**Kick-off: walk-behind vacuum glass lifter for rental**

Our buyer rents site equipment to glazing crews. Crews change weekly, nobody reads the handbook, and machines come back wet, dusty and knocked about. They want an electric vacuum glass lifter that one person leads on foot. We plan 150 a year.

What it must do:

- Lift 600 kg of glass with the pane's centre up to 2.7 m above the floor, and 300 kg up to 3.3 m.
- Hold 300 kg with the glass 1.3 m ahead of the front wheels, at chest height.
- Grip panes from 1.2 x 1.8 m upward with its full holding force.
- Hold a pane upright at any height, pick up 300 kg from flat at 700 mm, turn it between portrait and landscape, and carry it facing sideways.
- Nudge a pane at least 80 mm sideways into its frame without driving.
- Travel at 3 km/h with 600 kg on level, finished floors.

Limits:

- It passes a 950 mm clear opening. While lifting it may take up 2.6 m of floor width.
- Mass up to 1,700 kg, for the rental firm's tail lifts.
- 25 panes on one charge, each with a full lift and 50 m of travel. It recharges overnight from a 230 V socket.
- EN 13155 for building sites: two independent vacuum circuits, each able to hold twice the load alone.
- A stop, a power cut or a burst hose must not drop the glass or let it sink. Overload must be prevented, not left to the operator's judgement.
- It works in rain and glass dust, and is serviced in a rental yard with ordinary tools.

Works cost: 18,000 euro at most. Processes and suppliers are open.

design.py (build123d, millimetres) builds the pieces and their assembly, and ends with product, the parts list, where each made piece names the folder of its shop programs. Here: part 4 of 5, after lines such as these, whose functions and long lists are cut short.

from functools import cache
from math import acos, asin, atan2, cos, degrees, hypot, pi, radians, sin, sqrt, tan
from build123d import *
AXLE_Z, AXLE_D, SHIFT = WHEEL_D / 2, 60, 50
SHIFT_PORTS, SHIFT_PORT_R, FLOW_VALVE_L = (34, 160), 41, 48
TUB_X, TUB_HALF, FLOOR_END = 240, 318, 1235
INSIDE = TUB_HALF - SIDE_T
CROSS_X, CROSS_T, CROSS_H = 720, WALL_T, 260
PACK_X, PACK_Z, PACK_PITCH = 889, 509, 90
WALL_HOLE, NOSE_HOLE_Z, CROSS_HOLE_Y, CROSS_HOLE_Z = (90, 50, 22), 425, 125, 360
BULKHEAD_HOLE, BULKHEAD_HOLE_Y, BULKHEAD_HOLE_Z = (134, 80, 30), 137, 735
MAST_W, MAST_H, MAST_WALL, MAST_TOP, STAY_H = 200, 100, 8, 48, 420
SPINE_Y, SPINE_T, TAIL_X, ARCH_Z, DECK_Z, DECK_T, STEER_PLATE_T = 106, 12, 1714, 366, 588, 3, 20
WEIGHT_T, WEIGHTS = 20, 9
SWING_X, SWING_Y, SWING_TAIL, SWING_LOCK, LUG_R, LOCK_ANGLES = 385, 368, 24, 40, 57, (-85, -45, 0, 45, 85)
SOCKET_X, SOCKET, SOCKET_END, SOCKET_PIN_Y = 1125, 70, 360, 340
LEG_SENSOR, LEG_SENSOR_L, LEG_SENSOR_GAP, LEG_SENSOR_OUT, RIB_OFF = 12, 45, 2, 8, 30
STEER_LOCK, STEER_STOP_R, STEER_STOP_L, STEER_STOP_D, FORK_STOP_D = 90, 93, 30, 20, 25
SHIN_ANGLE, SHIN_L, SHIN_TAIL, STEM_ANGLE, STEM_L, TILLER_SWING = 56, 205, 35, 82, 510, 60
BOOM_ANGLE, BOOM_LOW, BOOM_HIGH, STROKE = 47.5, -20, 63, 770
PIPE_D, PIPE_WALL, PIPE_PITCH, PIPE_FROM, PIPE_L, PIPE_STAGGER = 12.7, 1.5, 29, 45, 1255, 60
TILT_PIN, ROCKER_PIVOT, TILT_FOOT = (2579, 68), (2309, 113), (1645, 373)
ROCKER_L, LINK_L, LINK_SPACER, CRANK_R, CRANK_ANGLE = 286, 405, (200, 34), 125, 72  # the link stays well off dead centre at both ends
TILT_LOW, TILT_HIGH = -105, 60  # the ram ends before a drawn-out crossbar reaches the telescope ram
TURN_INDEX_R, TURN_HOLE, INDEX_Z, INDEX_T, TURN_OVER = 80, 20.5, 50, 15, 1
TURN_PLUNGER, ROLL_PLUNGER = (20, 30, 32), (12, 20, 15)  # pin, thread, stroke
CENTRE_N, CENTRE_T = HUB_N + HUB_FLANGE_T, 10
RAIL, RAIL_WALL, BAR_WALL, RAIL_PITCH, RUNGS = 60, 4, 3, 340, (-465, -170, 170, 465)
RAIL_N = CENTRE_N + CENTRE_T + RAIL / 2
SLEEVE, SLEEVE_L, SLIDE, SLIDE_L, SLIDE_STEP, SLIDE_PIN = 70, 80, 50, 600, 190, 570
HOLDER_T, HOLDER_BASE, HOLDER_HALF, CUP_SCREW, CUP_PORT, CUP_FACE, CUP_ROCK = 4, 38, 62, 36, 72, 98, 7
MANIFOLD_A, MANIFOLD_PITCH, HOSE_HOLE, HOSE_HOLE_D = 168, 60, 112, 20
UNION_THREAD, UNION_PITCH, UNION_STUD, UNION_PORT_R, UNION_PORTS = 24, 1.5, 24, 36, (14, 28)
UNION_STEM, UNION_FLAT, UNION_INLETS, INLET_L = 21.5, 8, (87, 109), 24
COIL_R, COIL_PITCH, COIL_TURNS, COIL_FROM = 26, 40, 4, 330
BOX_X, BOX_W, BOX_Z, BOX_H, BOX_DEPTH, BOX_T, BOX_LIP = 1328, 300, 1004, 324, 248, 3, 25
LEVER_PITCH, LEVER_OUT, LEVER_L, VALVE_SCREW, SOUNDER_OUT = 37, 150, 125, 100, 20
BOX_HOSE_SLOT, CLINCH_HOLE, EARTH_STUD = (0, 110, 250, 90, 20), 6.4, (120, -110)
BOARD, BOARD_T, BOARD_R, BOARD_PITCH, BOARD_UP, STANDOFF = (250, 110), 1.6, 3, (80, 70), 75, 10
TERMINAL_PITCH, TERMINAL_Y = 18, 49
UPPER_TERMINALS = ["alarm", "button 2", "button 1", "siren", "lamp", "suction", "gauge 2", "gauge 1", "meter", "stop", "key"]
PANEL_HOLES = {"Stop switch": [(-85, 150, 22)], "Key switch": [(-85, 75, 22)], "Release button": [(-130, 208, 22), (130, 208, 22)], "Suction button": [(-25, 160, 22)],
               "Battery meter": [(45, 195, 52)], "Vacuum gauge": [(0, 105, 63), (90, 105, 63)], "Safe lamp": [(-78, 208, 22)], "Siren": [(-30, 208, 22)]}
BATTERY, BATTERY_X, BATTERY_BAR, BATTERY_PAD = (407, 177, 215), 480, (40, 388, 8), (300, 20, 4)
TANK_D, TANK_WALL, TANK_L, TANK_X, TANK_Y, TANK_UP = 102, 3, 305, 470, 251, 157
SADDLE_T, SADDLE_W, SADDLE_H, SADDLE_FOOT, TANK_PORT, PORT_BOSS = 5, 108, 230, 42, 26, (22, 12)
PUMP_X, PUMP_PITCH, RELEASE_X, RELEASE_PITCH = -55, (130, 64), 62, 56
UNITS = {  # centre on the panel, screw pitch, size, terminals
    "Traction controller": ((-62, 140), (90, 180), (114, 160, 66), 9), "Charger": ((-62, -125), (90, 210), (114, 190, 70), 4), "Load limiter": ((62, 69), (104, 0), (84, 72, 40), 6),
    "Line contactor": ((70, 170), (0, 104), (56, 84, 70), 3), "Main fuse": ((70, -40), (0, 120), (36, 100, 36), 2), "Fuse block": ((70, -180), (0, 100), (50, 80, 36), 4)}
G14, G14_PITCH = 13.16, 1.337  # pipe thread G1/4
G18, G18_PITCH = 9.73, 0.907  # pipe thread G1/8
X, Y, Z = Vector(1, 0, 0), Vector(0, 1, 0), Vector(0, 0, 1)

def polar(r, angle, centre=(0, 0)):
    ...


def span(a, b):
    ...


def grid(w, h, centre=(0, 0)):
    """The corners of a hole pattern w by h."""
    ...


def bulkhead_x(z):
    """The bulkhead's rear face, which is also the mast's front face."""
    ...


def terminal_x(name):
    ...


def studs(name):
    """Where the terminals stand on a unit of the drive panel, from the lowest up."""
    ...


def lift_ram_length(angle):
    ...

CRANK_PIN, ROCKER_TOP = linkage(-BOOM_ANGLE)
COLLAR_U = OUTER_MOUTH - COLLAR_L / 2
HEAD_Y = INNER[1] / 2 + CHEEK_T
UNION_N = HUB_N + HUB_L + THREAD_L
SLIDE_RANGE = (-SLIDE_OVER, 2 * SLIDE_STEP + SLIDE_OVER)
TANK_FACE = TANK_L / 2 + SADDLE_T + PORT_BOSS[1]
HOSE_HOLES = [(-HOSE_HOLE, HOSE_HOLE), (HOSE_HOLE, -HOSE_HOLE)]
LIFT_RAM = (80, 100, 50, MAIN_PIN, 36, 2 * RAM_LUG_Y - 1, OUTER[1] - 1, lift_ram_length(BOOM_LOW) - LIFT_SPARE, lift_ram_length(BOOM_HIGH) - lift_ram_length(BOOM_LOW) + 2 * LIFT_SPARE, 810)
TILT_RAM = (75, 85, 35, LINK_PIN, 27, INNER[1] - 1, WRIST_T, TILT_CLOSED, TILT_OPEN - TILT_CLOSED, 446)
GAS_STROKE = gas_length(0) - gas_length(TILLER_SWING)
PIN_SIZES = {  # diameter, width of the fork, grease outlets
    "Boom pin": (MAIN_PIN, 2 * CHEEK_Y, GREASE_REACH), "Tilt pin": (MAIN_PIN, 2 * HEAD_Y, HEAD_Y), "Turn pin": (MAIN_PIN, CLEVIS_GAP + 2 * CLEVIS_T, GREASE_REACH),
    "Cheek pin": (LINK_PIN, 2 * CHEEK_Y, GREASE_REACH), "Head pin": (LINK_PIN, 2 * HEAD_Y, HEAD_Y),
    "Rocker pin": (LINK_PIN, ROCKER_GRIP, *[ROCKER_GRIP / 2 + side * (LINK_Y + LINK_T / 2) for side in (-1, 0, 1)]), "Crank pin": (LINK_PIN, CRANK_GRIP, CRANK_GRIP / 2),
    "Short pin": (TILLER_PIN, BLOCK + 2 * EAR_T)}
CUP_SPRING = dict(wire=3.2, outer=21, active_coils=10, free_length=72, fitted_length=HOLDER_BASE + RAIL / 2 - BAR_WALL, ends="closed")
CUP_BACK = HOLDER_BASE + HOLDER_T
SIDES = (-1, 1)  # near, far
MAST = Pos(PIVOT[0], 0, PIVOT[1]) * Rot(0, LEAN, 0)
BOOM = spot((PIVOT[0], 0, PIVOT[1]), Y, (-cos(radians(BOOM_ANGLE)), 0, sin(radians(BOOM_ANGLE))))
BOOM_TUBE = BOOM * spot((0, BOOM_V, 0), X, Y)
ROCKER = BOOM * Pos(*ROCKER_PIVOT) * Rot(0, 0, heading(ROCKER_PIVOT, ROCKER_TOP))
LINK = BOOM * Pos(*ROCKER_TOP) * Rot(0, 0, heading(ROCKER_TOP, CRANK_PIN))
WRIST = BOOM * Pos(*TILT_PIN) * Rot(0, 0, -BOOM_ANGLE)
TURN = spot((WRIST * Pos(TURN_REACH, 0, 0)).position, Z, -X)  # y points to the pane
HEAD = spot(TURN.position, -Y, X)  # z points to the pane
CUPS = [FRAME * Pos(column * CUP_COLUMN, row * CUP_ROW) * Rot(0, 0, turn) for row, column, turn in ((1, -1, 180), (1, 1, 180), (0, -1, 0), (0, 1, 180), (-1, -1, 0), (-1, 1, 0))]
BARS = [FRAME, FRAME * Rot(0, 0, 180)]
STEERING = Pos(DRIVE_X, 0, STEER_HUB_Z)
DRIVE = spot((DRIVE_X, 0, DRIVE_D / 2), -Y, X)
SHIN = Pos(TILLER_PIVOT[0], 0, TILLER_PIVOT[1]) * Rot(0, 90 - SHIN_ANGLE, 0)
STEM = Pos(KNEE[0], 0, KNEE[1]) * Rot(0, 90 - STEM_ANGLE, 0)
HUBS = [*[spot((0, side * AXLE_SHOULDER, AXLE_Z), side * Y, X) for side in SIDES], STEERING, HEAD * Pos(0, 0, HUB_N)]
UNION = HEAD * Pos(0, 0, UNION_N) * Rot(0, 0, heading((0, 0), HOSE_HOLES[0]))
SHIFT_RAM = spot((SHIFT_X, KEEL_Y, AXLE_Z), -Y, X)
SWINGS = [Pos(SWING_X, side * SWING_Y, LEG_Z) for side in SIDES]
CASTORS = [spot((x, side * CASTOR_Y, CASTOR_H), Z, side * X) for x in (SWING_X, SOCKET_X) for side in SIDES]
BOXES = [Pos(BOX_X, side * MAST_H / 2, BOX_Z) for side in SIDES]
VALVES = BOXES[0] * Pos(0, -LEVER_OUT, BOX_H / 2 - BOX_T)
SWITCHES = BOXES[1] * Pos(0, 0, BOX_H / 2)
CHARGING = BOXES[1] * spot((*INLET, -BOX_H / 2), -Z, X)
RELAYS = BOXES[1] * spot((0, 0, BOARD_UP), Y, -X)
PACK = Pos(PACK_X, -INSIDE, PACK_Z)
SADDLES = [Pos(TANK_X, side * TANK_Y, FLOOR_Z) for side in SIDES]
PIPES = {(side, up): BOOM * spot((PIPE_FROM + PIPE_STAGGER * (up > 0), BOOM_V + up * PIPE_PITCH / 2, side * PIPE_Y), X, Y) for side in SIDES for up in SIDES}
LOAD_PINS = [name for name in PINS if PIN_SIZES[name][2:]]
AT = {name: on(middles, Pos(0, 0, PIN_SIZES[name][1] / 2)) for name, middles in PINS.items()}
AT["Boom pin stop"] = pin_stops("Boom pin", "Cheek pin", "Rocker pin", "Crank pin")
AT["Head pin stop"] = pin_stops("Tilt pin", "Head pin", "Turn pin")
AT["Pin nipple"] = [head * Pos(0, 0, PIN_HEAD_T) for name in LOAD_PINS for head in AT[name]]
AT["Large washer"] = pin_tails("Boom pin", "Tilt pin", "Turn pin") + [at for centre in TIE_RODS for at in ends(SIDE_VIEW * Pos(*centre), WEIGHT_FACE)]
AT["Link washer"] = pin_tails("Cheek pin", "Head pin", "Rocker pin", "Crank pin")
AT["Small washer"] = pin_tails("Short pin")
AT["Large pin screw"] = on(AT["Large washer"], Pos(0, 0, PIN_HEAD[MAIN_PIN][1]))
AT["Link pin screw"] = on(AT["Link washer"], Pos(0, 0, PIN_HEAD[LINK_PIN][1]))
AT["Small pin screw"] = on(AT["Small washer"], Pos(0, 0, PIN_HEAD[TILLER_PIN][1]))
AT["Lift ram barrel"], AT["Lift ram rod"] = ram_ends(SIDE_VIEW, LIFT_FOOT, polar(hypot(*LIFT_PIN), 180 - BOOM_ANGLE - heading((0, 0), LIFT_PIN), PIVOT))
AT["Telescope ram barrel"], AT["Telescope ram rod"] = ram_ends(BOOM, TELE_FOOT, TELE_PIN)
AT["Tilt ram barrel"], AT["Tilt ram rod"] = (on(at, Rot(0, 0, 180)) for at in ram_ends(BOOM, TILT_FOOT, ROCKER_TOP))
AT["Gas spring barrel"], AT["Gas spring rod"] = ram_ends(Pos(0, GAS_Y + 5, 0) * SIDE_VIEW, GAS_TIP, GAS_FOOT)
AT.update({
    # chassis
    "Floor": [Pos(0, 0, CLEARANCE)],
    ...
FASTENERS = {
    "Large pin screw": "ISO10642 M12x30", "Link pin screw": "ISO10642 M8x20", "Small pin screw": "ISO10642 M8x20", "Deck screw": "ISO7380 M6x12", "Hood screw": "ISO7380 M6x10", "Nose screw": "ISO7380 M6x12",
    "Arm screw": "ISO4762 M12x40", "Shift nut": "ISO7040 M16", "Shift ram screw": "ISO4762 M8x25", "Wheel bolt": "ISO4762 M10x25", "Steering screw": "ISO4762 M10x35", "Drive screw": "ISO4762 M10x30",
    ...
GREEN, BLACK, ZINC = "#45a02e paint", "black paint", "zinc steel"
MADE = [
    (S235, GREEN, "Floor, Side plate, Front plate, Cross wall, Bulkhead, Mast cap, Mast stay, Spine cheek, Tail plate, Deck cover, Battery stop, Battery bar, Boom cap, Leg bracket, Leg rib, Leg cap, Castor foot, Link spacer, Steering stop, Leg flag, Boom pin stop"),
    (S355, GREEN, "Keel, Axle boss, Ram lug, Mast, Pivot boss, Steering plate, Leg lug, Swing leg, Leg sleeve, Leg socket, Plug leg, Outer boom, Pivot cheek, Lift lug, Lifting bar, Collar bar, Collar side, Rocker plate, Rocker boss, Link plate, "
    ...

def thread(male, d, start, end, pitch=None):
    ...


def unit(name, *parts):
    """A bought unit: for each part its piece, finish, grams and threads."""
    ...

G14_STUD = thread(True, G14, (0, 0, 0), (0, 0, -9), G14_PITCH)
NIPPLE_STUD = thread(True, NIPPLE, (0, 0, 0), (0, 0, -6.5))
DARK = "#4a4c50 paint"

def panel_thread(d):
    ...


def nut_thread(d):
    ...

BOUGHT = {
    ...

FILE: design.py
    **unit("funnel grease nipple DIN 3405, M8", ("Pin nipple", ZINC, 3, NIPPLE_STUD)),
    **unit("funnel grease nipple DIN 3405, M8, sealed", ("Axle nipple", ZINC, 3, NIPPLE_STUD)),
    **unit("NBR wiper in a steel case, 60 x 70 x 7/10", ("Axle wiper", "black rubber", 20)),
    **unit("ribbed tube plug 60 x 60", ("Bar plug", "black plastic", 20)),
    **unit("EPDM grommet strip for 10 mm plate", ("Bulkhead grommet", "black rubber", 20)),
    **unit("EPDM oval grommet 90 x 50 for 10 mm plate", ("Wall grommet", "black rubber", 12)),
    **unit("EPDM grommet 20 for 10 mm plate", ("Hose grommet", "black rubber", 3)),
    **unit("EPDM grommet 16 for 3 mm sheet", ("Stem grommet", "black rubber", 1)),
    **unit("EPDM grommet strip for 3 mm sheet", ("Box grommet", "black rubber", 20)),
    **unit("twin pipe clamp DIN 3015-3, size 2, 12.7 mm", ("Pipe clamp", "aluminium", 90)),
    **unit("cutting-ring union for 1/2 in pipe", ("Pipe union", ZINC, 70)),
    **unit("vacuum cup 300 with silicone seal, 4200 N at -60 kPa",
           ("Cup plate", "#c4c4c2 paint", 2700, *[thread(False, 8, (x, y, CUP_BACK), (x, y, CUP_BACK + 18)) for x, y in grid(2 * CUP_SCREW, 0)], thread(False, G14, (0, CUP_PORT, CUP_BACK + 10), (0, CUP_PORT, CUP_BACK + 22), G14_PITCH)),
           ("Cup seal", "#e6e4df plastic", 700)),
    **unit("mini ball valve G1/4", ("Cup valve", "brass", 70, G14_STUD)),
    **unit("vacuum check valve G1/4", ("Check valve", "brass", 50, G14_STUD)),
    **unit("hose tail G1/4", ("Hose tail", "brass", 25, G14_STUD)),
    **unit("vacuum switch 24 V, closes at -66 kPa, opens at -70 kPa", ("Vacuum switch", "black plastic", 90, G14_STUD)),
    **unit("vacuum filter G1/4", ("Vacuum filter", "white plastic", 80, G14_STUD)),
    **unit("push-in manifold, one to three", ("Vacuum manifold", "aluminium", 90)),
    **unit("rotary union for vacuum, two passages, M24 x 1.5, with long stem",
           ("Union shaft", "blackened steel", 500, thread(True, UNION_THREAD, (0, 0, 0), (0, 0, -UNION_STUD), UNION_PITCH),
            *[thread(False, G18, (-UNION_FLAT, 0, n - UNION_N), (7 - UNION_FLAT, 0, n - UNION_N), G18_PITCH) for n in UNION_INLETS]), ("Union housing", DARK, 130)),
    **unit("push-in fitting G1/8 for 10 mm hose", ("Union inlet", "brass", 20, thread(True, G18, (0, 0, 0), (0, 0, -5.5), G18_PITCH))),
    **unit("diaphragm vacuum pump 24 V 48 W, 35 L/min, on rubber mounts", ("Vacuum pump", "aluminium", 1400)),
    **unit("3/2 solenoid valve G1/4, 24 V 6 W", ("Release valve", "aluminium", 300, thread(False, G14, (20, 0, 34), (8, 0, 34), G14_PITCH))),
    **unit("deep-cycle AGM lead battery 12 V 120 Ah", ("Battery", "dark grey plastic", 35000)),
    **unit("hydraulic power pack 24 V 2000 W, 2.5 mL, 18 MPa, 10 L, with contactor", ("Pump block", "aluminium", 5000, *[thread(False, 10, (x, 0, 0), (x, 22, 0)) for x, _ in grid(PACK_PITCH, 0)]), ("Pump motor", BLACK, 10000), ("Oil tank", "white plastic", 10000)),
    **unit("hand valve bank, four spools with centring springs, direction switches and pump switch", ("Valve bank", DARK, 8000, *[thread(False, 8, (x, y, 0), (x, y, -18)) for x, y in grid(2 * VALVE_SCREW, 0)]), ("Valve lever", "black plastic", 120)),
    **unit("emergency stop switch 24 V 10 A, red mushroom", ("Stop switch", "#c8281e plastic", 120, panel_thread(22))),
    **unit("key switch 24 V 10 A", ("Key switch", "chrome", 80, panel_thread(22))),
    **unit("shrouded push button 24 V 5 A, normally open", ("Release button", "#f0b428 plastic", 40, panel_thread(22))),
    **unit("push button 24 V 5 A, normally open", ("Suction button", "#2e9e5b plastic", 40, panel_thread(22))),
    **unit("LED signal lamp 24 V 0.5 W, green", ("Safe lamp", "#35c24a plastic", 30, panel_thread(22))),
    **unit("panel siren with red flasher 6 to 12 V 0.5 W, 95 dB", ("Siren", "#c8281e plastic", 35, panel_thread(22))),
    **unit("battery meter 24 V 0.5 W", ("Battery meter", "black plastic", 110, panel_thread(52))),
    **unit("vacuum gauge 63, 0 to -100 kPa, with a 24 V contact that closes beyond -63 kPa", ("Vacuum gauge", "stainless steel", 160, panel_thread(63))),
    **unit("round mains inlet with cap, 230 V, three poles", ("Charging socket", "#2458a6 plastic", 50, panel_thread(22))),
    **unit("insulating rear housing for the mains inlet, M22 x 1, IP67, with a two-hole cable gland", ("Inlet shroud", "black plastic", 30, thread(False, 22, (0, 0, 0), (0, 0, 13), 1))),
    **unit("ring nut M22 x 1", ("Switch nut", "black plastic", 3, nut_thread(22))),
    **unit("ring nut M52 x 1", ("Meter nut", "black plastic", 8, nut_thread(52))),
    **unit("ring nut M63 x 1", ("Gauge nut", "black plastic", 10, nut_thread(63))),
    **unit("disc horn 24 V 12 W", ("Sounder", BLACK, 300, thread(True, 8, (0, 0, 0), (-14, 0, 0)))),
    **unit("traction controller 24 V 150 A, with precharge, contactor driver, creep input and inhibit input", ("Traction controller", "aluminium", 1500)),
    **unit("sealed on-board charger 24 V 15 A, with its mains fuse, mains gland and drive-inhibit contact", ("Charger", "aluminium", 2200)),
    **unit("load-moment limiter 24 V 3 W, with level sensor, three analogue and five switch inputs and four outputs", ("Load limiter", "black plastic", 300)),
    **unit("line contactor 24 V 250 A", ("Line contactor", "black plastic", 700)),
    **unit("fuse holder with 250 A strip fuse", ("Main fuse", "black plastic", 200)),
    **unit("blade fuse block with minus bus, 15 A and 20 A", ("Fuse block", "black plastic", 150)),
    "Battery pad": {"bought": "self-adhesive EPDM foam strip 300 x 20 x 4", "material": "EPDM foam", "finish": "black rubber", "grams": 4},
    "Box seal": {"bought": "self-adhesive EPDM foam strip 10 x 3", "material": "EPDM foam", "finish": "black rubber", "grams": 3},
    "Standoff": {"bought": f"STANDOFF M3x{STANDOFF}"},
    "Clinch nut": {"bought": "CLINCH M5"},
    "Earth stud": {"bought": "STUD M5x12"},
}


def pieces():
    made = {name: {"folder": "pin_stop" if name.endswith("pin stop") else name.lower().replace(" ", "_"), "material": material, "finish": finish} for material, finish, names in MADE for name in names.split(", ")}
    return {**made, **BOUGHT, **{name: {"bought": size} for name, size in FASTENERS.items()}}


# ---------------------------------------------------------------- bodies, joins and joints


def each(names, *numbers):
    """Copies of the pieces named: all, or those with the given numbers."""
    return [f"{name}-{n}" for name in names.split(", ") for n in numbers or range(1, len(AT[name]) + 1)]


def share(names, k, count):
    """The copies that belong to the k-th of count like sub-assemblies."""
    return [f"{name}-{(k - 1) * (len(AT[name]) // count) + n + 1}" for name in names.split(", ") for n in range(len(AT[name]) // count)]


def place(copy):
    name, number = copy.rsplit("-", 1)
    return AT[name][int(number) - 1]


def point(frame, *local):
    return [round(v, 3) for v in (frame * Pos(*local)).position]


def direction(frame, way=Z):
    return [round(v, 6) + 0 for v in (frame * Pos(way)).position - frame.position]


# Each pin with its washer and screw, and a load pin's nipple
PIN_SETS = {pin: [f"{size} washer-{n}", f"{size} pin screw-{n}"] for size, names in (("Large", "Boom pin, Tilt pin, Turn pin"), ("Link", "Cheek pin, Head pin, Rocker pin, Crank pin"), ("Small", "Short pin"))
            for n, pin in enumerate(each(names), 1)}
for load_pin, nipple in zip(each(", ".join(LOAD_PINS)), each("Pin nipple")):
    PIN_SETS[load_pin].append(nipple)


def pinned(*pins):
    return [copy for pin in pins for copy in (pin, *PIN_SETS[pin])]


SIDE_NAMES = ("near", "far")
CUP_PARTS = "Cup holder, Cup plate, Cup seal, Cup screw, Cup spring, Cup valve, Cup sleeve, Cup bolt, Cup nut"
CUP_CARRIERS = ["upper bar"] * 2 + ["ladder"] * 2 + ["lower bar"] * 2
LEGS = [f"{side} {end} leg" for end in ("front", "rear") for side in SIDE_NAMES]

BODIES = {
    "chassis": ["Floor-1"],
    "front axle": each("Front axle, Shift arm, Shift boss, Arm screw, Shift ram rod, Shift washer, Shift nut") + each("Bearing cone", 1, 2, 3, 4) + each("Locknut", 1, 2),
    **{f"{side} wheel": share("Bearing hub, Bearing cup", k, 4) + share("Front tyre, Front rim, Wheel bolt", k, 2) for k, side in enumerate(SIDE_NAMES, 1)},
    "fork": each("Steering spindle, Fork crown, Fork stop, Fork cheek, Fork shim, Drive gearbox, Drive motor, Drive brake, Drive screw, Tiller block, Block screw, Tiller ear, Tiller stop") + share("Bearing cone, Locknut", 3, 4) + pinned("Short pin-1") + ["Shoulder screw-1"],
    "drive wheel": ["Drive wheel-1"],
    "tiller": each("Tiller shin, Tiller stem, Stem grommet, Tiller boss, Tiller bush, Spring pad, Tiller head, Tiller grip, Throttle, Belly button, Head bolt, Head nut") + ["Shoulder screw-2"],
    "gas spring barrel": ["Gas spring barrel-1"],
    "gas spring rod": ["Gas spring rod-1"],
    "lift ram barrel": each("Lift ram barrel, Pressure sensor"),
    "lift ram rod": ["Lift ram rod-1"],
    "outer boom": each("Outer boom, Boom cap, Pivot cheek, Lift lug, Lifting bar, Collar bar, Collar side, Front pad, Front pad screw, Boom pipe, Pipe union, Clamp spacer, Pipe clamp, Clamp screw, Angle sensor, Angle sensor screw")
    + share("Pad shim", 1, 2) + pinned(*each("Boom pin, Cheek pin")) + each("Boom pin stop", 1, 2, 3),
    "inner boom": each("Inner boom, Tip plate, Head plate, Rear pad, Rear pad screw") + share("Pad shim", 2, 2) + pinned(*each("Tilt pin, Head pin")) + each("Head pin stop", 1, 2, 3, 4),
    "telescope ram barrel": ["Telescope ram barrel-1"],
    "telescope ram rod": ["Telescope ram rod-1"],
    "tilt ram barrel": ["Tilt ram barrel-1"],
    "tilt ram rod": ["Tilt ram rod-1"],
    "rocker": each("Rocker plate, Rocker boss, Rocker bush") + pinned("Rocker pin-1") + ["Boom pin stop-4"],
    "link": each("Link plate, Link spacer") + each("Link bush", 1, 2) + pinned("Crank pin-1") + ["Boom pin stop-5"],
    "wrist": each("Wrist plate, Wrist rib, Tilt boss, Turn boss, Index plate") + each("Main bush", 3, 4, 5, 6) + each("Link bush", 3, 4),
    "clevis": each("Upper clevis, Lower clevis, Lock plate, Clevis disc, Frame spindle, Union shaft, Union inlet, Turn plunger, Roll plunger") + share("Bearing cone, Locknut", 4, 4) + pinned("Turn pin-1") + ["Head pin stop-5"],
    "turn plunger": ["Turn plunger pin-1"],
    "roll plunger": ["Roll plunger pin-1"],
    "ladder": each("Centre plate, Frame screw, Rail, Rung, Cup arm, Bar stop screw, Vacuum manifold, Manifold screw, Union housing, Hose grommet") + share("Bearing hub, Bearing cup", 4, 4) + each("Bar plug", 3, 4),
    "upper bar": share("Crossbar, Bar sleeve, Bar slide", 1, 2) + each("Bar plug", 1, 2),
    "lower bar": share("Crossbar, Bar sleeve, Bar slide", 2, 2) + each("Bar plug", 5, 6),
    **{f"bar pin {k}": [f"Bar lock pin-{k}"] for k in range(1, 5)},
    **{f"cup {k}": share(CUP_PARTS, k, 6) for k in range(1, 7)},
    **{leg: [tube, *share("Leg cap, Castor foot, Castor shim, Castor plate, Castor screw", k, 4), *(each("Leg sleeve, Leg flag", k) if k < 3 else [])] for k, (leg, tube) in enumerate(zip(LEGS, each("Swing leg, Plug leg")), 1)},
    **{f"leg pin {k}": [f"Leg lock pin-{k}"] for k in range(1, 5)},
    **{f"{side} pivot pin": [f"Leg pin-{k}"] for k, side in enumerate(SIDE_NAMES, 1)},
    **{f"castor fork {k}": [f"Castor fork-{k}"] for k in range(1, 5)},
    **{f"castor wheel {k}": [f"Castor wheel-{k}"] for k in range(1, 5)},
    **{f"lever {k}": [f"Valve lever-{k}"] for k in range(1, 5)},
}


def joined(how, first, others):
    return [[first, other, how] for other in others]


def paired(how, firsts, seconds):
    return [[a, b, how] for a, b in zip(firsts, seconds, strict=True)]


# Welds are MAG, but TIG on hood, nose cover and vacuum tanks
JOINS = [
    *joined("weld", "Floor-1", each("Side plate, Front plate, Keel, Cross wall, Ram lug, Bulkhead, Mast, Spine cheek, Leg socket, Leg rib, Battery stop")),
    *paired("weld", each("Keel, Side plate"), each("Leg rib") * 2),
    *[join for side in each("Side plate") for join in joined("weld", side, each("Front plate, Cross wall, Bulkhead"))],
    *joined("weld", "Front plate-1", each("Keel")),
    *joined("weld", "Cross wall-1", each("Keel, Ram lug")),
    *joined("weld", "Bulkhead-1", each("Ram lug, Mast, Spine cheek")),
    *joined("weld", "Mast-1", each("Mast cap, Pivot boss, Mast stay")),
    *[join for cheek in each("Spine cheek") for join in joined("weld", cheek, each("Mast stay, Steering plate, Tail plate"))],
    *paired("weld", each("Keel, Spine cheek, Side plate"), each("Axle boss, Leg socket, Leg bracket")),
    *paired("weld", each("Leg bracket", 1, 1, 2, 2), each("Leg lug")),
    *joined("weld", "Hood crown-1", each("Hood bevel near, Hood bevel far")),
    *paired("weld", each("Hood bevel near, Hood bevel far"), each("Hood skirt")),
    *joined("weld", "Nose top-1", each("Nose side")),
    *joined("weld", "Shift arm-1", each("Shift boss")),
    *joined("weld", "Steering plate-1", each("Steering stop")),
    *joined("weld", "Fork crown-1", each("Steering spindle, Fork stop, Fork cheek")),
    *joined("weld", "Tiller block-1", each("Tiller ear")),
    *joined("weld", "Tiller stop-1", each("Tiller ear")),
    *joined("weld", "Tiller shin-1", each("Tiller stem, Tiller boss, Spring pad")),
    *paired("weld", each("Swing leg, Plug leg") * 2, each("Castor foot, Leg cap")),
    *paired("weld", each("Swing leg") * 2, each("Leg sleeve, Leg flag")),
    *joined("weld", "Outer boom-1", each("Boom cap, Pivot cheek, Lift lug, Collar bar, Collar side")),
    *joined("weld", "Lifting bar-1", each("Lift lug")),
    *joined("weld", "Inner boom-1", each("Tip plate, Head plate")),
    *joined("weld", "Tip plate-1", each("Head plate")),
    *paired("weld", each("Boom pin stop"), each("Pivot cheek, Lift lug, Pivot cheek, Rocker plate, Link plate", 2)),
    *paired("weld", each("Head pin stop"), each("Head plate", 2, 2, 2, 2) + each("Upper clevis")),
    *joined("weld", "Rocker boss-1", each("Rocker plate")),
    *joined("weld", "Link spacer-1", each("Link plate")),
    *joined("weld", "Wrist plate-1", each("Wrist rib, Tilt boss, Turn boss, Index plate")),
    *joined("weld", "Turn boss-1", each("Index plate, Wrist rib")),
    *joined("weld", "Clevis disc-1", each("Upper clevis, Lower clevis, Lock plate, Frame spindle")),
    *[join for rail in each("Rail") for join in joined("weld", rail, each("Rung, Centre plate"))],
    *paired("weld", each("Rail"), each("Cup arm", 1, 2)),
    *paired("weld", each("Bar sleeve"), each("Crossbar", 1, 1, 2, 2)),
    *paired("weld", each("Bar sleeve"), each("Bar slide")),
    *paired("weld", each("Tank saddle"), each("Tank tube")),
    *paired("weld", each("Tank saddle", 1, 1, 1, 2, 2, 2), each("Port boss")),
    *paired("press", each("Axle bush, Axle wiper"), each("Axle boss") * 2),
    *paired("press", each("Main bush"), each("Pivot boss, Tilt boss, Turn boss", 1, 1)),
    *paired("press", each("Rocker bush, Tiller bush"), each("Rocker boss, Tiller boss", 1, 1)),
    *paired("press", each("Link bush"), each("Link plate") + each("Wrist plate", 1, 1)),
    *paired("press", each("Bearing cup"), each("Bearing hub", 1, 1, 2, 2, 3, 3, 4, 4)),
    *paired("press", each("Bar plug"), each("Crossbar", 1, 1) + each("Cup arm") + each("Crossbar", 2, 2)),
    *paired("snap", each("Bulkhead grommet, Box grommet"), each("Bulkhead", 1, 1) + each("Valve box, Switch box")),
    *paired("snap", each("Wall grommet, Hose grommet, Stem grommet"), each("Front plate") + each("Cross wall, Centre plate", 1, 1) + each("Tiller stem")),
    *joined("press", "Switch box-1", each("Standoff, Earth stud")),
    *paired("press", each("Clinch nut"), each("Valve box, Switch box", 1, 1, 1, 1)),
    *paired("glue", each("Battery pad"), each("Keel, Battery stop")),
    *joined("glue", "Box cover-2", each("Box seal")),
    *paired("crimp", each("Pipe union"), each("Boom pipe", 1, 1, 2, 2, 3, 3, 4, 4)),  # a nut drives a cutting ring into the pipe
    *paired("clamp", each("Pipe clamp", 1, 1, 2, 2, 3, 3, 4, 4), each("Boom pipe") * 2),
]


def joint(kind, name, base, moves, frame, way=Z, limits=None, **more):
    return {"name": name, "type": kind, "on": base, "moves": moves, "at": point(frame, 0, 0, 0), "axis": direction(frame, way), **({"range": [round(v, 2) for v in limits]} if limits else {}), **more}


def ram_travel(ram, drawn):
    closed, stroke = ram[7:9]
    return closed - drawn, closed + stroke - drawn


LEVER_THROW, LEG_FOLD, LEG_FORWARD, LEG_PULL, PIN_PULL, SHOW_ROLL = 13, LOCK_ANGLES[-1], 70, 400, 105, 500

JOINTS = [
    joint("slide", "shift", "chassis", "front axle", Pos(0, 0, AXLE_Z), Y, (-SHIFT, SHIFT)),
    *[joint("hinge", f"{side} wheel", "front axle", f"{side} wheel", Pos(hub.position), -Y) for side, hub in zip(SIDE_NAMES, HUBS)],
    joint("hinge", "steer", "chassis", "fork", STEERING, Z, (-STEER_LOCK, STEER_LOCK), holds_by="hand"),
    joint("hinge", "travel", "fork", "drive wheel", DRIVE),
    joint("hinge", "tiller", "fork", "tiller", SHIN, Y, (0, TILLER_SWING), holds_by=each("Gas spring barrel, Gas spring rod")),
    joint("hinge", "gas spring swing", "tiller", "gas spring barrel", place("Gas spring barrel-1"), Y),
    joint("slide", "gas spring", "gas spring barrel", "gas spring rod", place("Gas spring barrel-1"), Z, (-GAS_STROKE, 0)),
    joint("hinge", "lift", "chassis", "outer boom", BOOM, Z, (BOOM_LOW - BOOM_ANGLE, BOOM_HIGH - BOOM_ANGLE)),
    joint("hinge", "lift ram swing", "chassis", "lift ram barrel", place("Lift ram barrel-1"), Y),
    joint("slide", "lift ram", "lift ram barrel", "lift ram rod", place("Lift ram barrel-1"), Z, ram_travel(LIFT_RAM, lift_ram_length(BOOM_ANGLE))),
    joint("slide", "telescope", "outer boom", "inner boom", BOOM_TUBE * Pos(0, 0, COLLAR_U), Z, (-STROKE, 0)),
    joint("hinge", "telescope ram swing", "outer boom", "telescope ram barrel", place("Telescope ram barrel-1"), Y),
    joint("slide", "telescope ram", "telescope ram barrel", "telescope ram rod", place("Telescope ram barrel-1"), Z, (-STROKE, 0)),
    joint("hinge", "tilt", "inner boom", "wrist", WRIST, Z, (TILT_LOW + BOOM_ANGLE, TILT_HIGH + BOOM_ANGLE)),
    joint("hinge", "rocker", "inner boom", "rocker", ROCKER),
    joint("hinge", "link", "rocker", "link", LINK),
    joint("hinge", "tilt ram swing", "inner boom", "tilt ram barrel", place("Tilt ram barrel-1"), Y),
    joint("slide", "tilt ram", "tilt ram barrel", "tilt ram rod", place("Tilt ram barrel-1"), Z, ram_travel(TILT_RAM, span(TILT_FOOT, ROCKER_TOP))),
    joint("hinge", "side turn", "wrist", "clevis", TURN, -Z, (-TURN_OVER, 180 + TURN_OVER), after={"turn plunger": TURN_PLUNGER[2]}, holds_by=["Turn plunger pin-1", "Index plate-1"]),
    joint("slide", "turn plunger", "clevis", "turn plunger", place("Turn plunger-1"), Z, (0, TURN_PLUNGER[2]), holds_by="hand"),  # let go, its own spring drives it home
    joint("hinge", "rotation", "clevis", "ladder", HUBS[3], after={"roll plunger": ROLL_PLUNGER[2]}, holds_by=["Roll plunger pin-1", "Centre plate-1"]),
    joint("slide", "roll plunger", "clevis", "roll plunger", place("Roll plunger-1"), Z, (0, ROLL_PLUNGER[2]), holds_by=["Roll plunger-1", "Roll plunger pin-1"]),
    *[joint("slide", name, "ladder", name, bar * Pos(0, SLIDE_PIN), Y, SLIDE_RANGE, after={f"bar pin {2 * k - 1}": PIN_PULL, f"bar pin {2 * k}": PIN_PULL}, holds_by=[f"Bar lock pin-{2 * k}", f"Bar slide-{2 * k}"])
      for k, (name, bar) in enumerate(zip(("upper bar", "lower bar"), BARS), 1)],
    *[joint("slide", f"bar pin {k}", "ladder", f"bar pin {k}", at, Z, (0, PIN_PULL), comes_out=True) for k, at in enumerate(AT["Bar lock pin"], 1)],
    *[joint("hinge", f"cup {k}", carrier, f"cup {k}", at, Y, (-CUP_ROCK, CUP_ROCK)) for k, (carrier, at) in enumerate(zip(CUP_CARRIERS, CUPS), 1)],
    *[joint("hinge", LEGS[k], "chassis", LEGS[k], SWINGS[k], -side * Z, (-LEG_FORWARD, LEG_FOLD), after={f"leg pin {k + 1}": PIN_PULL, LEGS[k + 2]: LEG_PULL}, holds_by=[f"Leg lock pin-{k + 1}", f"Swing leg-{k + 1}"])
      for k, side in enumerate(SIDES)],
    *[joint("slide", LEGS[k + 1], "chassis", LEGS[k + 1], at, Z, (0, LEG_PULL), comes_out=True, after={f"leg pin {k + 2}": PIN_PULL}, holds_by=[f"Leg lock pin-{k + 2}", f"Plug leg-{k}"]) for k, at in enumerate(AT["Plug leg"], 1)],
    *[joint("slide", f"leg pin {k}", "chassis", f"leg pin {k}", at, Z, (0, PIN_PULL), comes_out=True) for k, at in enumerate(AT["Leg lock pin"], 1)],
    *[joint("slide", f"{side} pivot pin", "chassis", f"{side} pivot pin", at, Z, (0, PIN_PULL), comes_out=True) for side, at in zip(SIDE_NAMES, AT["Leg pin"])],
    *[joint("hinge", f"castor swivel {k}", leg, f"castor fork {k}", at) for k, (leg, at) in enumerate(zip(LEGS, CASTORS), 1)],
    *[joint("hinge", f"castor wheel {k}", f"castor fork {k}", f"castor wheel {k}", at) for k, at in enumerate(AT["Castor wheel"], 1)],
    *[joint("hinge", f"lever {k}", "chassis", f"lever {k}", at, X, (-LEVER_THROW, LEVER_THROW), holds_by="hand") for k, at in enumerate(AT["Valve lever"], 1)],
]

LOOPS = [{"between": bodies, "at": point(place(copy), 0, 0, 0), "axis": [0, 1, 0]} for bodies, copy in (
    (["lift ram rod", "outer boom"], "Lift ram rod-1"), (["telescope ram rod", "inner boom"], "Telescope ram rod-1"), (["tilt ram rod", "rocker"], "Tilt ram rod-1"),
    (["gas spring rod", "fork"], "Gas spring rod-1"))] + [
    {"between": ["link", "wrist"], "at": point(LINK, LINK_L, 0, 0), "axis": [0, 1, 0]}]

STOPS = [{"joint": name, "at": at, "between": each(pair)} for name, pair in (
    ("shift", "Shift ram rod, Shift ram barrel"), ("telescope", "Telescope ram rod, Telescope ram barrel"),
    ("turn plunger", "Turn plunger pin, Turn plunger"), ("roll plunger", "Roll plunger pin, Roll plunger"), ("side turn", "Lock plate, Wrist plate")) for j in JOINTS if j["name"] == name for at in j["range"]] + [
    *[{"joint": name, "at": at, "between": each("Bar slide, Bar stop screw", k)} for name, k in (("upper bar", 1), ("lower bar", 3)) for at in SLIDE_RANGE],
    *[{"joint": leg, "at": 0, "between": each("Plug leg, Spine cheek", k)} for k, leg in enumerate(LEGS[2:], 1)],
    *[{"joint": "tiller", "at": at, "between": each("Tiller shin, Tiller stop")} for at in (0, TILLER_SWING)],
    *[{"joint": "steer", "at": side * STEER_LOCK, "between": ["Fork stop-1", stop]} for side, stop in zip(SIDES, each("Steering stop"))]]

SPRINGS = [{"copy": copy, "from": [f"cup {k // 2 + 1}", point(place(copy), 0, 0, 0)], "to": [CUP_CARRIERS[k // 2], point(place(copy), 0, 0, CUP_SPRING["fitted_length"])]} for k, copy in enumerate(each("Cup spring"))]

# ---------------------------------------------------------------- order of assembly


def put(way, travel, *copies):
    return {"put": list(copies), "from": list(way), "travel": travel}


def led(copies, *moves):
    return {"put": copies, "path": [list(move) for move in moves]}


def first(*copies):
    return {"put": list(copies)}


def along(copies, travel, way=Z):
    """The copies come in along their own axes; those with the same direction in one step."""
    steps = {}
    for copy in copies:
        steps.setdefault(tuple(direction(place(copy), way)), []).append(copy)
    return [put(way, travel, *batch) for way, batch in steps.items()]


def group(name, *steps):
    return {"group": name, "steps": list(steps)}


def pin_in(*pins):
    return [step for pin in pins for copy, travel in zip(pinned(pin), (PIN_SIZES[pin.rsplit("-", 1)[0]][1] + 5, 10, 35, 10)) for step in along([copy], travel)]


def hub_group(k):
    return group(f"hub {k}", first(f"Bearing hub-{k}"), *along(share("Bearing cup", k, 4), 25, -Z))


def hub_on(k, travel=100):
    """Inner cone, hub, outer cone and nut onto a journal."""
    out = direction(HUBS[k - 1])
    return [put(out, travel, copy) for copy in (f"Bearing cone-{2 * k - 1}", f"@hub {k}", f"Bearing cone-{2 * k}", f"Locknut-{k}")]


def leg_group(k, tube):
    return group(LEGS[k - 1], first(tube), *along(each("Leg sleeve")[k - 1:k], 65), *along(each("Leg flag")[k - 1:k], 65), *along([f"Leg cap-{k}"], 20), put(-Z, 20, f"Castor foot-{k}"),
                 put(-Z, 20, f"Castor shim-{k}"), put(-Z, 20, *each("Castor plate, Castor fork, Castor wheel", k)), *along(share("Castor screw", k, 4), 20))


def cup_on(k):
    part = {name: share(name, k, 6) for name in CUP_PARTS.split(", ")}
    return [group(f"cup {k}", first(*part["Cup plate"], *part["Cup seal"]), *along(part["Cup holder"], 70, -Z), *along(part["Cup screw"], 25), *along(part["Cup spring"], 15)),
            *along(part["Cup sleeve"], 70), put(direction(HEAD), 80, f"@cup {k}"), *along(part["Cup bolt"], 95), *along(part["Cup nut"], 25), *along(part["Cup valve"], 60)]


def vacuum_unit(k):
    def part(names):
        return share(names, k, 2)

    return [group(f"vacuum unit {k}", first(*part("Tank saddle")), put(Y, 120, *part("Tank tube")), *along(part("Port boss"), 10), put(Z, 20, *part("Vacuum pump, Release valve")), *along(part("Pump screw, Release screw"), 150),
                  *along(part("Vacuum filter, Check valve, Hose tail, Vacuum switch"), 12)), put(Z, 600, f"@vacuum unit {k}"), *along(part("Saddle screw"), 20)]


BOOM_OUT, BOOM_UP, MAST_UP, PANE = direction(BOOM, X), direction(BOOM, Y), direction(MAST), direction(HEAD)

ORDER = [
    # the chassis is welded, bored and coated
    first("Floor-1"), put(Z, 200, *each("Keel")), *along(each("Axle boss"), 60), put(Z, 200, "Front plate-1"), put(Z, 200, "Cross wall-1"), put(Z, 200, *each("Battery stop, Leg rib")),
    group("mast", first("Mast-1"), put(Y, 120, "Pivot boss-1"), put(MAST_UP, 20, "Mast cap-1"), put(direction(MAST, X), 20, "Mast stay-1")),
    put(Z, 50, "@mast"), put(-X, 50, "Bulkhead-1"), put(Z, 300, *each("Ram lug")), put(-Y, 220, "Spine cheek-1"), put(Y, 220, "Spine cheek-2"), put(X, 300, "Steering plate-1"), put(X, 30, "Tail plate-1"),
    put(-Z, 20, *each("Steering stop")), *along(each("Leg socket"), 200), put(-Y, 50, "Side plate-1"), put(Y, 50, "Side plate-2"), *along(each("Leg bracket"), 20), *along(each("Leg lug"), 20, -Y),
    *along(each("Axle bush") + each("Main bush", 1, 2), 65), *along(each("Axle wiper, Axle nipple"), 12),
    *along(each("Leg sensor", 1, 2), 25, -Z), *along(each("Leg sensor", 3, 4), 290), *along(each("Sensor nut", 1, 2), 30), *along(each("Sensor nut", 3, 4), 250),
    # front axle with its shift ram
    group("shift arm", first("Shift arm-1"), put(Y, 50, "Shift boss-1")),
    group("shift ram", first("Shift ram barrel-1", "Shift ram rod-1"), put(-Y, 55, "@shift arm"), *along(["Shift washer-1"], 30), *along(["Shift nut-1"], 25), *along(each("Flow valve"), 12)),
    led(["@shift ram"], (0, -20, 0), (0, 0, 200)), *along(each("Shift ram screw"), 30), put(Y, 650, "Front axle-1"), *along(["Arm screw-1"], 45),
    hub_group(1), *hub_on(1), hub_group(2), *hub_on(2), put(-Y, 100, "Front rim-1", "Front tyre-1"), put(Y, 100, "Front rim-2", "Front tyre-2"), *along(each("Wheel bolt"), 30),
    # drive and steering
    hub_group(3), put(-Z, 80, "@hub 3"), *along(each("Steering screw"), 240),
    group("fork", first("Fork crown-1"), put(Z, 30, "Steering spindle-1"), put(Z, 20, "Fork stop-1"), put(-Z, 20, *each("Fork cheek")), put(-Z, 160, *each("Drive gearbox, Drive wheel, Drive motor, Drive brake")),
          put(X, 90, *each("Fork shim", 1, 2)), put(-X, 90, *each("Fork shim", 3, 4)), *along(each("Drive screw"), 35), put(Z, 350, "Bearing cone-5")),
    put(-Z, 360, "@fork"), put(Z, 300, "Bearing cone-6"), put(Z, 300, "Locknut-3"), led(["Deck cover-1"], (0, 0, 110), (400, 0, 0)), *along(each("Deck screw"), 15),
    group("tiller clevis", first("Tiller block-1"), put(-Y, 20, "Tiller ear-1"), put(Y, 20, "Tiller stop-1"), put(Y, 20, "Tiller ear-2")), put(Z, 70, "@tiller clevis"), *along(each("Block screw"), 30),
    # counterweights and stabilizers
    put(Y, 450, *each("Tie rod")), *[put(side * Y, 250, copy) for side, copy in zip(SIDES * WEIGHTS, each("Counterweight"))], *along(each("Large washer", 5, 6, 7, 8), 10), *along(each("Large pin screw", 5, 6, 7, 8), 35),
    *[step for k, tube in enumerate(each("Swing leg, Plug leg"), 1) for step in (leg_group(k, tube), put(direction(place(tube)), 250, f"@{LEGS[k - 1]}"))], *along(each("Leg pin, Leg lock pin"), PIN_PULL),
    # equipment in the tub
    group("lift ram", first(*each("Lift ram barrel, Lift ram rod")), put(Y, 140, "Foot pin-1"), *along(each("Pressure sensor"), 12)), put(Z, 300, "@lift ram"), *along(each("Foot screw"), 55),
    put(Z, 600, *each("Pump block, Pump motor, Oil tank")), *along(each("Side washer"), 10), *along(each("Pack bolt"), 30),
    group("drive panel", first("Drive panel-1"), put(-Y, 20, *each(", ".join(UNITS))), *along(each("Unit screw, Earth screw"), 15)), put(Z, 600, "@drive panel"), *along(each("Panel bolt"), 25),
    *vacuum_unit(1), *vacuum_unit(2), *along(each("Battery pad"), 10), put(Z, 400, "Battery-1"), put(Z, 400, "Battery-2"), put(Z, 30, "Battery bar-1"), *along(each("Battery screw"), 105),
    # control boxes
    group("valve box", first("Valve box-1"), *along(share("Clinch nut", 1, 2), 10), put(-Z, 150, *each("Valve bank, Valve lever")), *along(each("Valve screw"), 20)), put(-Y, 50, "@valve box"),
    group("switch box", first("Switch box-1"), *along(share("Clinch nut", 2, 2), 10), put(-Y, 15, *each("Standoff, Earth stud")), *along(each("Earth nut"), 15),
          put(Y, 15, "Relay board-1"), *along(each("Board screw"), 10), put(Z, 60, *each(", ".join(PANEL_HOLES))), put(-Z, 45, "Charging socket-1"), *along(each("Switch nut, Meter nut, Gauge nut, Inlet shroud"), 55)),
    put(Y, 50, "@switch box"), *along(each("Box screw"), 15), *along(each("Wall grommet, Bulkhead grommet, Box grommet"), 15),
    *[step for k, side in enumerate(SIDES, 1) for step in (group(f"box cover {k}", first(f"Box cover-{k}"), put(X, 20, f"Sounder-{k}"), *along([f"Sounder nut-{k}"], 15), *([put(X, 10, "Box seal-1"), put(-X, 10, "Box seal-2")] if side > 0 else [])),
                                                           put(side * Y, 260, f"@box cover {k}"))], *along(each("Cover screw"), 12),
    # booms
    group("inner boom", first("Inner boom-1"), *along(["Tip plate-1"], 20), put(-Y, 20, "Head plate-1"), put(Y, 20, "Head plate-2"), put(Y, 10, *each("Head pin stop", 1, 2, 3, 4)),
          *along(share("Pad shim", 2, 2), 15), *along(each("Rear pad"), 15), *along(each("Rear pad screw"), 20)),
    group("boom", first("Outer boom-1"), *along(["Boom cap-1"], 20, -Z), put(-Y, 20, *each("Pivot cheek, Lift lug", 1)), put(Y, 20, *each("Pivot cheek, Lift lug", 2)), put(Y, 150, "Lifting bar-1"), put(Y, 10, *each("Boom pin stop", 1, 2, 3)),
          *along(each("Collar bar"), 20), *along(each("Collar side"), 20), put(BOOM_OUT, 650, "@inner boom"), *[led([pad], Vector(BOOM_OUT) * 70, Vector(direction(place(pad))) * 150) for pad in share("Pad shim", 1, 2) + each("Front pad")], *along(each("Front pad screw"), 30),
          put(direction(BOOM, -Y), 200, *each("Telescope ram barrel, Telescope ram rod")), *pin_in("Cheek pin-1", "Head pin-1")),
    put(BOOM_UP, 200, "@boom"), *pin_in(*each("Boom pin")),
    *[step for k, side in enumerate(SIDES) for step in (
        group(f"pipes {k + 1}", first(*each("Pipe clamp", k + 1, k + 3)), put(BOOM_OUT, 1250, *share("Boom pipe", k + 1, 2)), *along(share("Pipe union", k + 1, 2), 20)), put(side * Y, 30, *each("Clamp spacer", k + 1, k + 3)), put(side * Y, 30, f"@pipes {k + 1}"))],
    *along(each("Clamp screw"), 50), *along(["Angle sensor-1"], 20), *along(each("Angle sensor screw"), 15),
    # wrist and tilt linkage
    group("wrist", first("Wrist plate-1"), put(Y, 60, "Tilt boss-1"), put(-X, 20, "Turn boss-1"), *along(each("Wrist rib"), 30, Y), put(Z, 30, "Index plate-1"), *along(each("Main bush", 3, 4, 5, 6) + each("Link bush", 3, 4), 40)),
    put(-X, 150, "@wrist"), *pin_in("Tilt pin-1"),
    group("link", first("Link plate-1"), put(Y, 20, "Link spacer-1"), put(Y, 20, "Link plate-2"), put(Y, 10, "Boom pin stop-5"), *along(each("Link bush", 1, 2), 15)),
    group("rocker", first("Rocker boss-1"), put(-Y, 20, "Rocker plate-1"), put(Y, 20, "Rocker plate-2"), put(Y, 10, "Boom pin stop-4"), *along(each("Rocker bush"), 35)),
    put(direction(ROCKER, X), 250, "@rocker"), *pin_in("Head pin-2"), put(BOOM_UP, 200, "@link"), put(BOOM_UP, 150, *each("Tilt ram barrel, Tilt ram rod")), *pin_in("Crank pin-1", "Rocker pin-1", "Head pin-3"),
    # suction frame
    group("clevis", first("Clevis disc-1"), put(PANE, 30, "Frame spindle-1"), put(Y, 20, "Upper clevis-1", "Lower clevis-1", "Lock plate-1"), put(Z, 10, "Head pin stop-5"), put(Y, 50, "Roll plunger-1", "Roll plunger pin-1")),
    put(PANE, 200, "@clevis"), *pin_in("Turn pin-1"), put(Z, 60, "Turn plunger-1", "Turn plunger pin-1"), hub_group(4), *hub_on(4),
    group("ladder", first("Rail-1"), put(X, 20, *each("Rung")), put(X, 20, "Rail-2"), *along(each("Cup arm"), 20), put(Y, 20, "Centre plate-1"), put(Y, 20, *each("Vacuum manifold")), *along(each("Manifold screw, Hose grommet"), 35)),
    put(PANE, 100, "@ladder"), *along(each("Frame screw"), 30), put(PANE, 170, *each("Union shaft, Union housing")), *along(each("Union inlet"), 10),
    *[step for k, bar in enumerate(BARS, 1) for step in (
        group(f"bar {k}", first(f"Crossbar-{k}"), put(direction(bar, -X), 320, f"Bar sleeve-{2 * k - 1}"), put(direction(bar, X), 320, f"Bar sleeve-{2 * k}"), *along(share("Bar slide", k, 2), 20)), put(direction(bar, Y), SLIDE_L + 10, f"@bar {k}"))],
    *along(each("Bar lock pin"), PIN_PULL), *along(each("Bar stop screw, Bar plug"), 20), *[step for k in range(1, 7) for step in cup_on(k)],
    # tiller and covers
    group("tiller", first("Tiller shin-1"), put(Y, 60, "Tiller boss-1"), put(Y, 20, "Spring pad-1"), *along(["Tiller stem-1"], 30), *along(each("Tiller bush, Stem grommet"), 25),
          put(direction(STEM), 60, *each("Tiller head, Tiller grip, Throttle, Belly button")), *along(["Head bolt-1"], 65), *along(["Head nut-1"], 15)),
    put(direction(SHIN), 100, "@tiller"), *pin_in("Short pin-1"), put(Y, 20, *each("Gas spring barrel, Gas spring rod")), *along(each("Shoulder screw"), 25),
    group("nose cover", first("Nose top-1"), put(-Y, 20, "Nose side-1"), put(Y, 20, "Nose side-2")), put(Z, 100, "@nose cover"), *along(each("Nose screw"), 15),
    group("hood", first("Hood crown-1"), put(-Y, 20, "Hood bevel near-1"), put(Y, 20, "Hood bevel far-1"), put(-Y, 20, "Hood skirt-1"), put(Y, 20, "Hood skirt-2")),
    led(["@hood"], (0, 0, 15), (-450, 0, 0), (0, 0, 200)), *along(each("Hood screw"), 12),
]

# ---------------------------------------------------------------- hoses and cables


def lead(d, finish, *stations):
    """A hose or cable through stations (body, point) or (body, point, direction); without a direction it heads from the last station to the next.

    Cable ties hold each lead behind each grommet and at its stations, but for those of a slack span; they, the lugs and the hose ends are left off
    """
    at = [Vector(*station[1]) for station in stations]
    ways = [Vector(*station[2]) if len(station) > 2 else at[min(k + 1, len(at) - 1)] - at[max(k - 1, 0)] for k, station in enumerate(stations)]
    return {"d": d, "finish": finish, "through": [[station[0], [round(v, 1) for v in p], [round(v, 3) + 0 for v in way.normalized()]] for station, p, way in zip(stations, at, ways)]}

def slack(*stations):
    """A span that hangs free across a joint, long enough for its whole range. Nothing is tied at these stations: they give its length, and its shape as drawn."""
    return stations


def carried(body, frame=Pos()):
    """Stations on a body, given in a frame."""
    return lambda x, y, z, way=None: (body, point(frame, x, y, z), *([direction(frame, way)] if way else []))


tub, outer, inner, wrist = carried("chassis"), carried("outer boom", BOOM), carried("inner boom", BOOM), carried("wrist", WRIST)
clevis, ladder, fork, stem = carried("clevis", HEAD), carried("ladder", HEAD), carried("fork", DRIVE), carried("tiller", STEM)
lift_ram, tilt_ram = (carried(f"{name} ram barrel", place(f"{name.capitalize()} ram barrel-1")) for name in ("lift", "tilt"))
telescope_ram = carried("telescope ram barrel", BOOM)
bank, pack, switches, relays, shift_ram = (carried("chassis", frame) for frame in (VALVES, PACK, SWITCHES, RELAYS, SHIFT_RAM))
switch_box, inlet = carried("chassis", BOXES[1]), carried("chassis", CHARGING)
BOX_FLOOR = BOX_Z - BOX_H / 2
HOSE, RED, BLUE, EARTH = "black rubber", "#8c1f1a plastic", "#1f3f8c plastic", "#8fae2a plastic"


def port(section, row):
    return bank((section - 1.5) * LEVER_PITCH if section >= 0 else -VALVE_SCREW, row * 18, -139, -Z)


def into_tub(side, column, row):
    """Down through a box's floor and forward through the bulkhead, each lead in its own place."""
    y, z = side * (BULKHEAD_HOLE_Y + 18 * column), BULKHEAD_HOLE_Z - 17 * row
    return [tub(BOX_X - 85 + 20 * row, side * (MAST_H / 2 + BOX_HOSE_SLOT[1] + 14 * column), BOX_FLOOR, -Z), tub(bulkhead_x(z) - 5, y, z, -X)]


def behind_box(side, k):
    """Down through a box's floor and up its back, ahead of the tiller's sweep, to the last tie before the boom."""
    x, y = BOX_X + BOX_W / 2 + 12, side * (102 + 16 * k)
    return [tub(BOX_X + 20 + 14 * k, side * (130 + 18 * k), BOX_FLOOR, -Z), tub(1420 + 6 * k, side * (115 + 17 * k), 735 + 8 * k, X), tub(x, y, BOX_FLOOR, Z), tub(x, y, BOX_Z + 60, Z)]


def pipe_end(side, up, front):
    return carried("outer boom", PIPES[side, up])(0, 0, PIPE_L + 26 if front else -26, Z)


def back(stations):
    return [(*station[:2], *[[-v for v in way] for way in station[2:]]) for station in stations[::-1]]


# Oil: power pack to valve bank and back, and two hoses from each spool to its ram; the tilt's pass through the near pair of pipes
# Each hose ends at a valve or block on its ram's port, so that a burst hose or a leaking spool lets nothing down. The shift's flow valves are set to 1.1 L/min at the flange and 0.7 at the gland: 15 mm/s each way
OIL = [
    *[lead(17, HOSE, port(-1, row), *into_tub(-1, column, -1), tub(1058, y, 650, -Z), tub(1050, y, 580), pack(78, INSIDE + y, 0, -X)) for row, column, y in ((-1, 2, -200), (1, 0.5, -165))],
    *[lead(14, HOSE, port(0, row), *into_tub(-1, column, 1), tub(1060, -86, 620 + up), tub(930, -84, 490 + up), tub(CROSS_X, -60, 450 + up), tub(BATTERY_X, -20 * row, 430), tub(TUB_X + 5, -20 * row, NOSE_HOLE_Z, -X), shift_ram(0, SHIFT_PORT_R + FLOW_VALVE_L + 14, z, -Y))
      for row, column, up, z in zip(SIDES, (-1, -2), (0, 22), SHIFT_PORTS)],
    lead(14, HOSE, port(1, -1), *into_tub(-1, -1, 0), tub(1030, -84, 680), *slack(tub(915, -78, 680)), lift_ram(-72, -30, 290, -Z), lift_ram(-63, 0, 166, -Z)),
    lead(14, HOSE, port(1, 1), *into_tub(-1, -2, 0), tub(1030, -78, 640), *slack(tub(915, -76, 545)), lift_ram(-84, -24, 440, Z), lift_ram(-80, 0, 600, Z), lift_ram(-62, 0, 754, Z)),
    lead(14, HOSE, port(2, -1), *behind_box(-1, 2), *slack(tub(1560, -126, 1250), tub(1598, -126, 1440), outer(70, 260, -130)), outer(280, 235, -126), outer(385, 95, -104), outer(385, 8, -45), telescope_ram(306, 6, 0, -X)),
    lead(14, HOSE, port(2, 1), *behind_box(-1, 1), *slack(tub(1556, -110, 1250), tub(1590, -110, 1440), outer(65, 245, -122), outer(150, 238, -126)), outer(240, 200, -114), outer(300, 90, -85), outer(410, 42, -44, X), outer(640, 42, -44, X), outer(780, 12, -38), telescope_ram(920, 6, -2, X), telescope_ram(977, 8, 0, X)),
    lead(14, HOSE, port(3, 1), *behind_box(-1, 0), *slack(tub(1560, -90, 1190), tub(1680, -88, 1350, Z)), pipe_end(-1, -1, False)),
    lead(14, HOSE, port(3, -1), *behind_box(-1, 3), *slack(tub(1570, -146, 1140), tub(1730, -120, 1170), tub(1800, -100, 1290, Z), tub(1690, -90, 1430)), pipe_end(-1, 1, False)),
    # From the pipes to the head plate 900 of hose hangs free; it doubles into a loop as the boom draws in
    lead(14, HOSE, pipe_end(-1, 1, True), *slack(outer(1560, 185, -92), outer(1850, 45, -100, X)), inner(2135, 250, -HEAD_Y - 8, (0.3, 1, 0)), inner(2165, 410, -62), tilt_ram(127, 0, 465, -Z), tilt_ram(67.5, 0, 414, -X)),
    lead(14, HOSE, pipe_end(-1, -1, True), *slack(outer(1540, 165, -108), outer(1800, 50, -118, X)), inner(1990, 335, -HEAD_Y - 12, Y), *slack(inner(1900, 465, -48)), tilt_ram(122, 0, 174, -Z), tilt_ram(67.5, 0, 129, -X)),
]


def spiral(b, way, bar):
    """A spiral hose behind a rail, which stretches as the bar is drawn out; it ends heading away from the frame's middle."""
    out, count, stations = b / abs(b), 4 * COIL_TURNS, []
    for quarter in range(1, count + 1):
        (x, n), (across, up) = polar(COIL_R, 90 - 90 * quarter), polar(2 * pi * COIL_R, -90 * quarter)
        body = carried("ladder" if quarter <= count / 2 else bar, HEAD)
        stations.append(body(b + out * x, way * (COIL_FROM + quarter * COIL_PITCH / 4), RAIL_N - RAIL / 2 - 5 - COIL_R + n, (out * across, way * COIL_PITCH, up)))
    return slack(*stations)


def vacuum_circuit(k, side, colour, cups):
    """Pump, check valve, tank, release valve, filter, gauge, far pipe, rotary union, manifold and three staggered cups."""
    unit_, gauge = carried("chassis", SADDLES[k]), carried("chassis", AT["Vacuum gauge"][k])
    manifold, union, way = carried("ladder", AT["Vacuum manifold"][k]), carried("ladder", UNION), -side
    across = [tub(690, -200, 440), tub(690, 60, 490), tub(800, 110, 520)] if side < 0 else [tub(690, 230, 440), tub(790, 150, 490)]

    def to_cup(outlet, n):
        b, a, _ = (HEAD.inverse() * CUPS[n - 1]).position
        rail, cup = RAIL_PITCH / 2 * b / abs(b), carried(f"cup {n}", CUPS[n - 1])
        turn = [ladder(rail * 0.6, way * 228, 140), ladder(rail + outlet / 3, way * 150, 138, (0, -way, 0))] if a * way <= 0 else [ladder(rail * 0.55, way * 238, 156, (b, 0, 0))]
        far = [ladder(rail, a / abs(a) * (COIL_FROM - 45), 160, (0, a, 0)), *spiral(rail, a / abs(a), CUP_CARRIERS[n - 1])] if round(a) else []
        return lead(8, colour, manifold(outlet, -21, 10, -Y), *turn, *far, *slack(cup(0, CUP_PORT, CUP_BACK - 90, Z)), cup(0, CUP_PORT, CUP_BACK - 38, Z))

    return [
        lead(10, colour, unit_(PUMP_X + 32, -14, SADDLE_H + 126, Z), unit_(60, -26, SADDLE_H + 175, X), unit_(195, -38, SADDLE_H + 90), unit_(240, -30, TANK_UP + 45, -Z), unit_(TANK_FACE + 36, -TANK_PORT, TANK_UP, -X)),
        lead(10, colour, unit_(TANK_FACE + 22, TANK_PORT, TANK_UP, X), unit_(232, 32, TANK_UP + 45, Z), unit_(180, 38, SADDLE_H + 95), unit_(80, 14, SADDLE_H + 130, -X), unit_(RELEASE_X - 28, 0, SADDLE_H + 70, -Z)),
        lead(10, colour, unit_(RELEASE_X + 94, 0, SADDLE_H + 34, X), *across, tub(1030, 110 + 30 * k, 660), *back(into_tub(1, k - 2, -1.3)), gauge(-12, 0, -50, Z)),
        lead(10, colour, gauge(12, 0, -50, -Z), *behind_box(1, k), *slack(tub(1625, 92 + 14 * k, 1190), tub(1650 + 15 * k, 88 + 10 * k, 1360 + 20 * k, Z)), pipe_end(1, side, False)),
        lead(10, colour, pipe_end(1, side, True), *slack(outer(1560, 185 + 10 * side, 96), outer(1850, 85 + 10 * side, 110, X)), inner(2170, 185 + 8 * side, HEAD_Y + 7, (1, 0.5, 0)), inner(2480, 135 + 8 * side, HEAD_Y + 7, X),
             *slack(wrist(110, -135 + 8 * side, 95), clevis(-130, -105, 25 + 22 * k), clevis(-105, -15, UNION_INLETS[k] - 6)), clevis(-UNION_FLAT - INLET_L, 0, UNION_INLETS[k], X)),
        lead(10, colour, union(way * UNION_PORT_R, 0, UNION_PORTS[k], way * X), union(way * 95, 0, UNION_PORTS[k], way * X), ladder(*HOSE_HOLES[k], CENTRE_N + 20, -Z), ladder(*HOSE_HOLES[k], CENTRE_N - 5, -Z),
             ladder(-(HOSE_HOLE + 15) * way, 145 * way, 100, (0, way, 0)), manifold(-MANIFOLD_PITCH / 2 - 18, 0, 10, X)),
        *[to_cup(outlet, n) for outlet, n in cups],
    ]


VACUUM = vacuum_circuit(0, -1, RED, ((-18, 5), (0, 1), (18, 4))) + vacuum_circuit(1, 1, BLUE, ((-18, 2), (0, 6), (18, 3)))


def stud(name, k, way=-1):
    x, y, z = studs(name)[k]
    return carried("chassis", AT[name][0])(x, y, z + 12, way * Z)


def pole(battery, end, way):
    return carried("chassis", AT["Battery"][battery])(end * (BATTERY[0] / 2 - 35), 0, BATTERY[2] + 14, way)


def horn(k):
    return carried("chassis", AT["Sounder"][k])(37, 0, -115, (1, 0, 1))


def terminal(name):
    up = 1 if name in UPPER_TERMINALS else -1
    return relays(terminal_x(name), up * (TERMINAL_Y + 4), STANDOFF + 5, up * Y)


def from_board(name, column, row, *stations):
    return lead(6, HOSE, terminal(name), *into_tub(1, column, row), *stations)


def to_panel(name, device, k, depth):
    at = carried("chassis", AT[device][k])
    x, y, _ = PANEL_HOLES[device][k]
    return lead(4, HOSE, terminal(name), switches(-terminal_x(name), 30, -16, Y), switches(-terminal_x(name), 46, -60, -Z), switches(x, max(y - 30, 60), -depth - 45, Y), at(0, 0, -depth, Z))


def to_limiter(k, *stations):
    return lead(5, HOSE, stud("Load limiter", k, 1), *stations)


def to_boom(k, column, *stations):
    """From the limiter through the bulkhead, under the far box and up its back."""
    return to_limiter(k, tub(960, 130 + 10 * k, 590), tub(1050, 120 + 16 * column, 735), back(into_tub(1, column, -1.3))[0], *behind_box(1, column + 2)[1:], *stations)


def leg_leads(k, side):
    """To the front leg's sensor over the cross wall and down outside the keel; to the rear leg's through the bulkhead and down beside the mast."""
    front, rear = (carried("chassis", AT["Leg sensor"][n])(0, 0, -LEG_SENSOR_L, Z) for n in (k, k + 2))
    return [lead(4, HOSE, stud("Load limiter", 0, 1), tub(860, 140, 455), tub(CROSS_X, 100 + 50 * k, 440), tub(560, side * 150, 425), tub(SWING_X, side * 186, 370, -Z), tub(SWING_X, side * 190, 335),
                 tub(SWING_X, side * 202, 290), tub(SWING_X, side * 215, 220), front),
            lead(4, HOSE, stud("Load limiter", 0, 1), tub(985, 150, 540), tub(1075, 40 + side * 50, 690), tub(bulkhead_x(720) - 5, side * 78, 720, X), tub(1180, side * 76, 680, -Z), tub(1137, side * 70, DECK_Z, -Z),
                 tub(SOCKET_X, side * 60, 240, -Z), rear)]
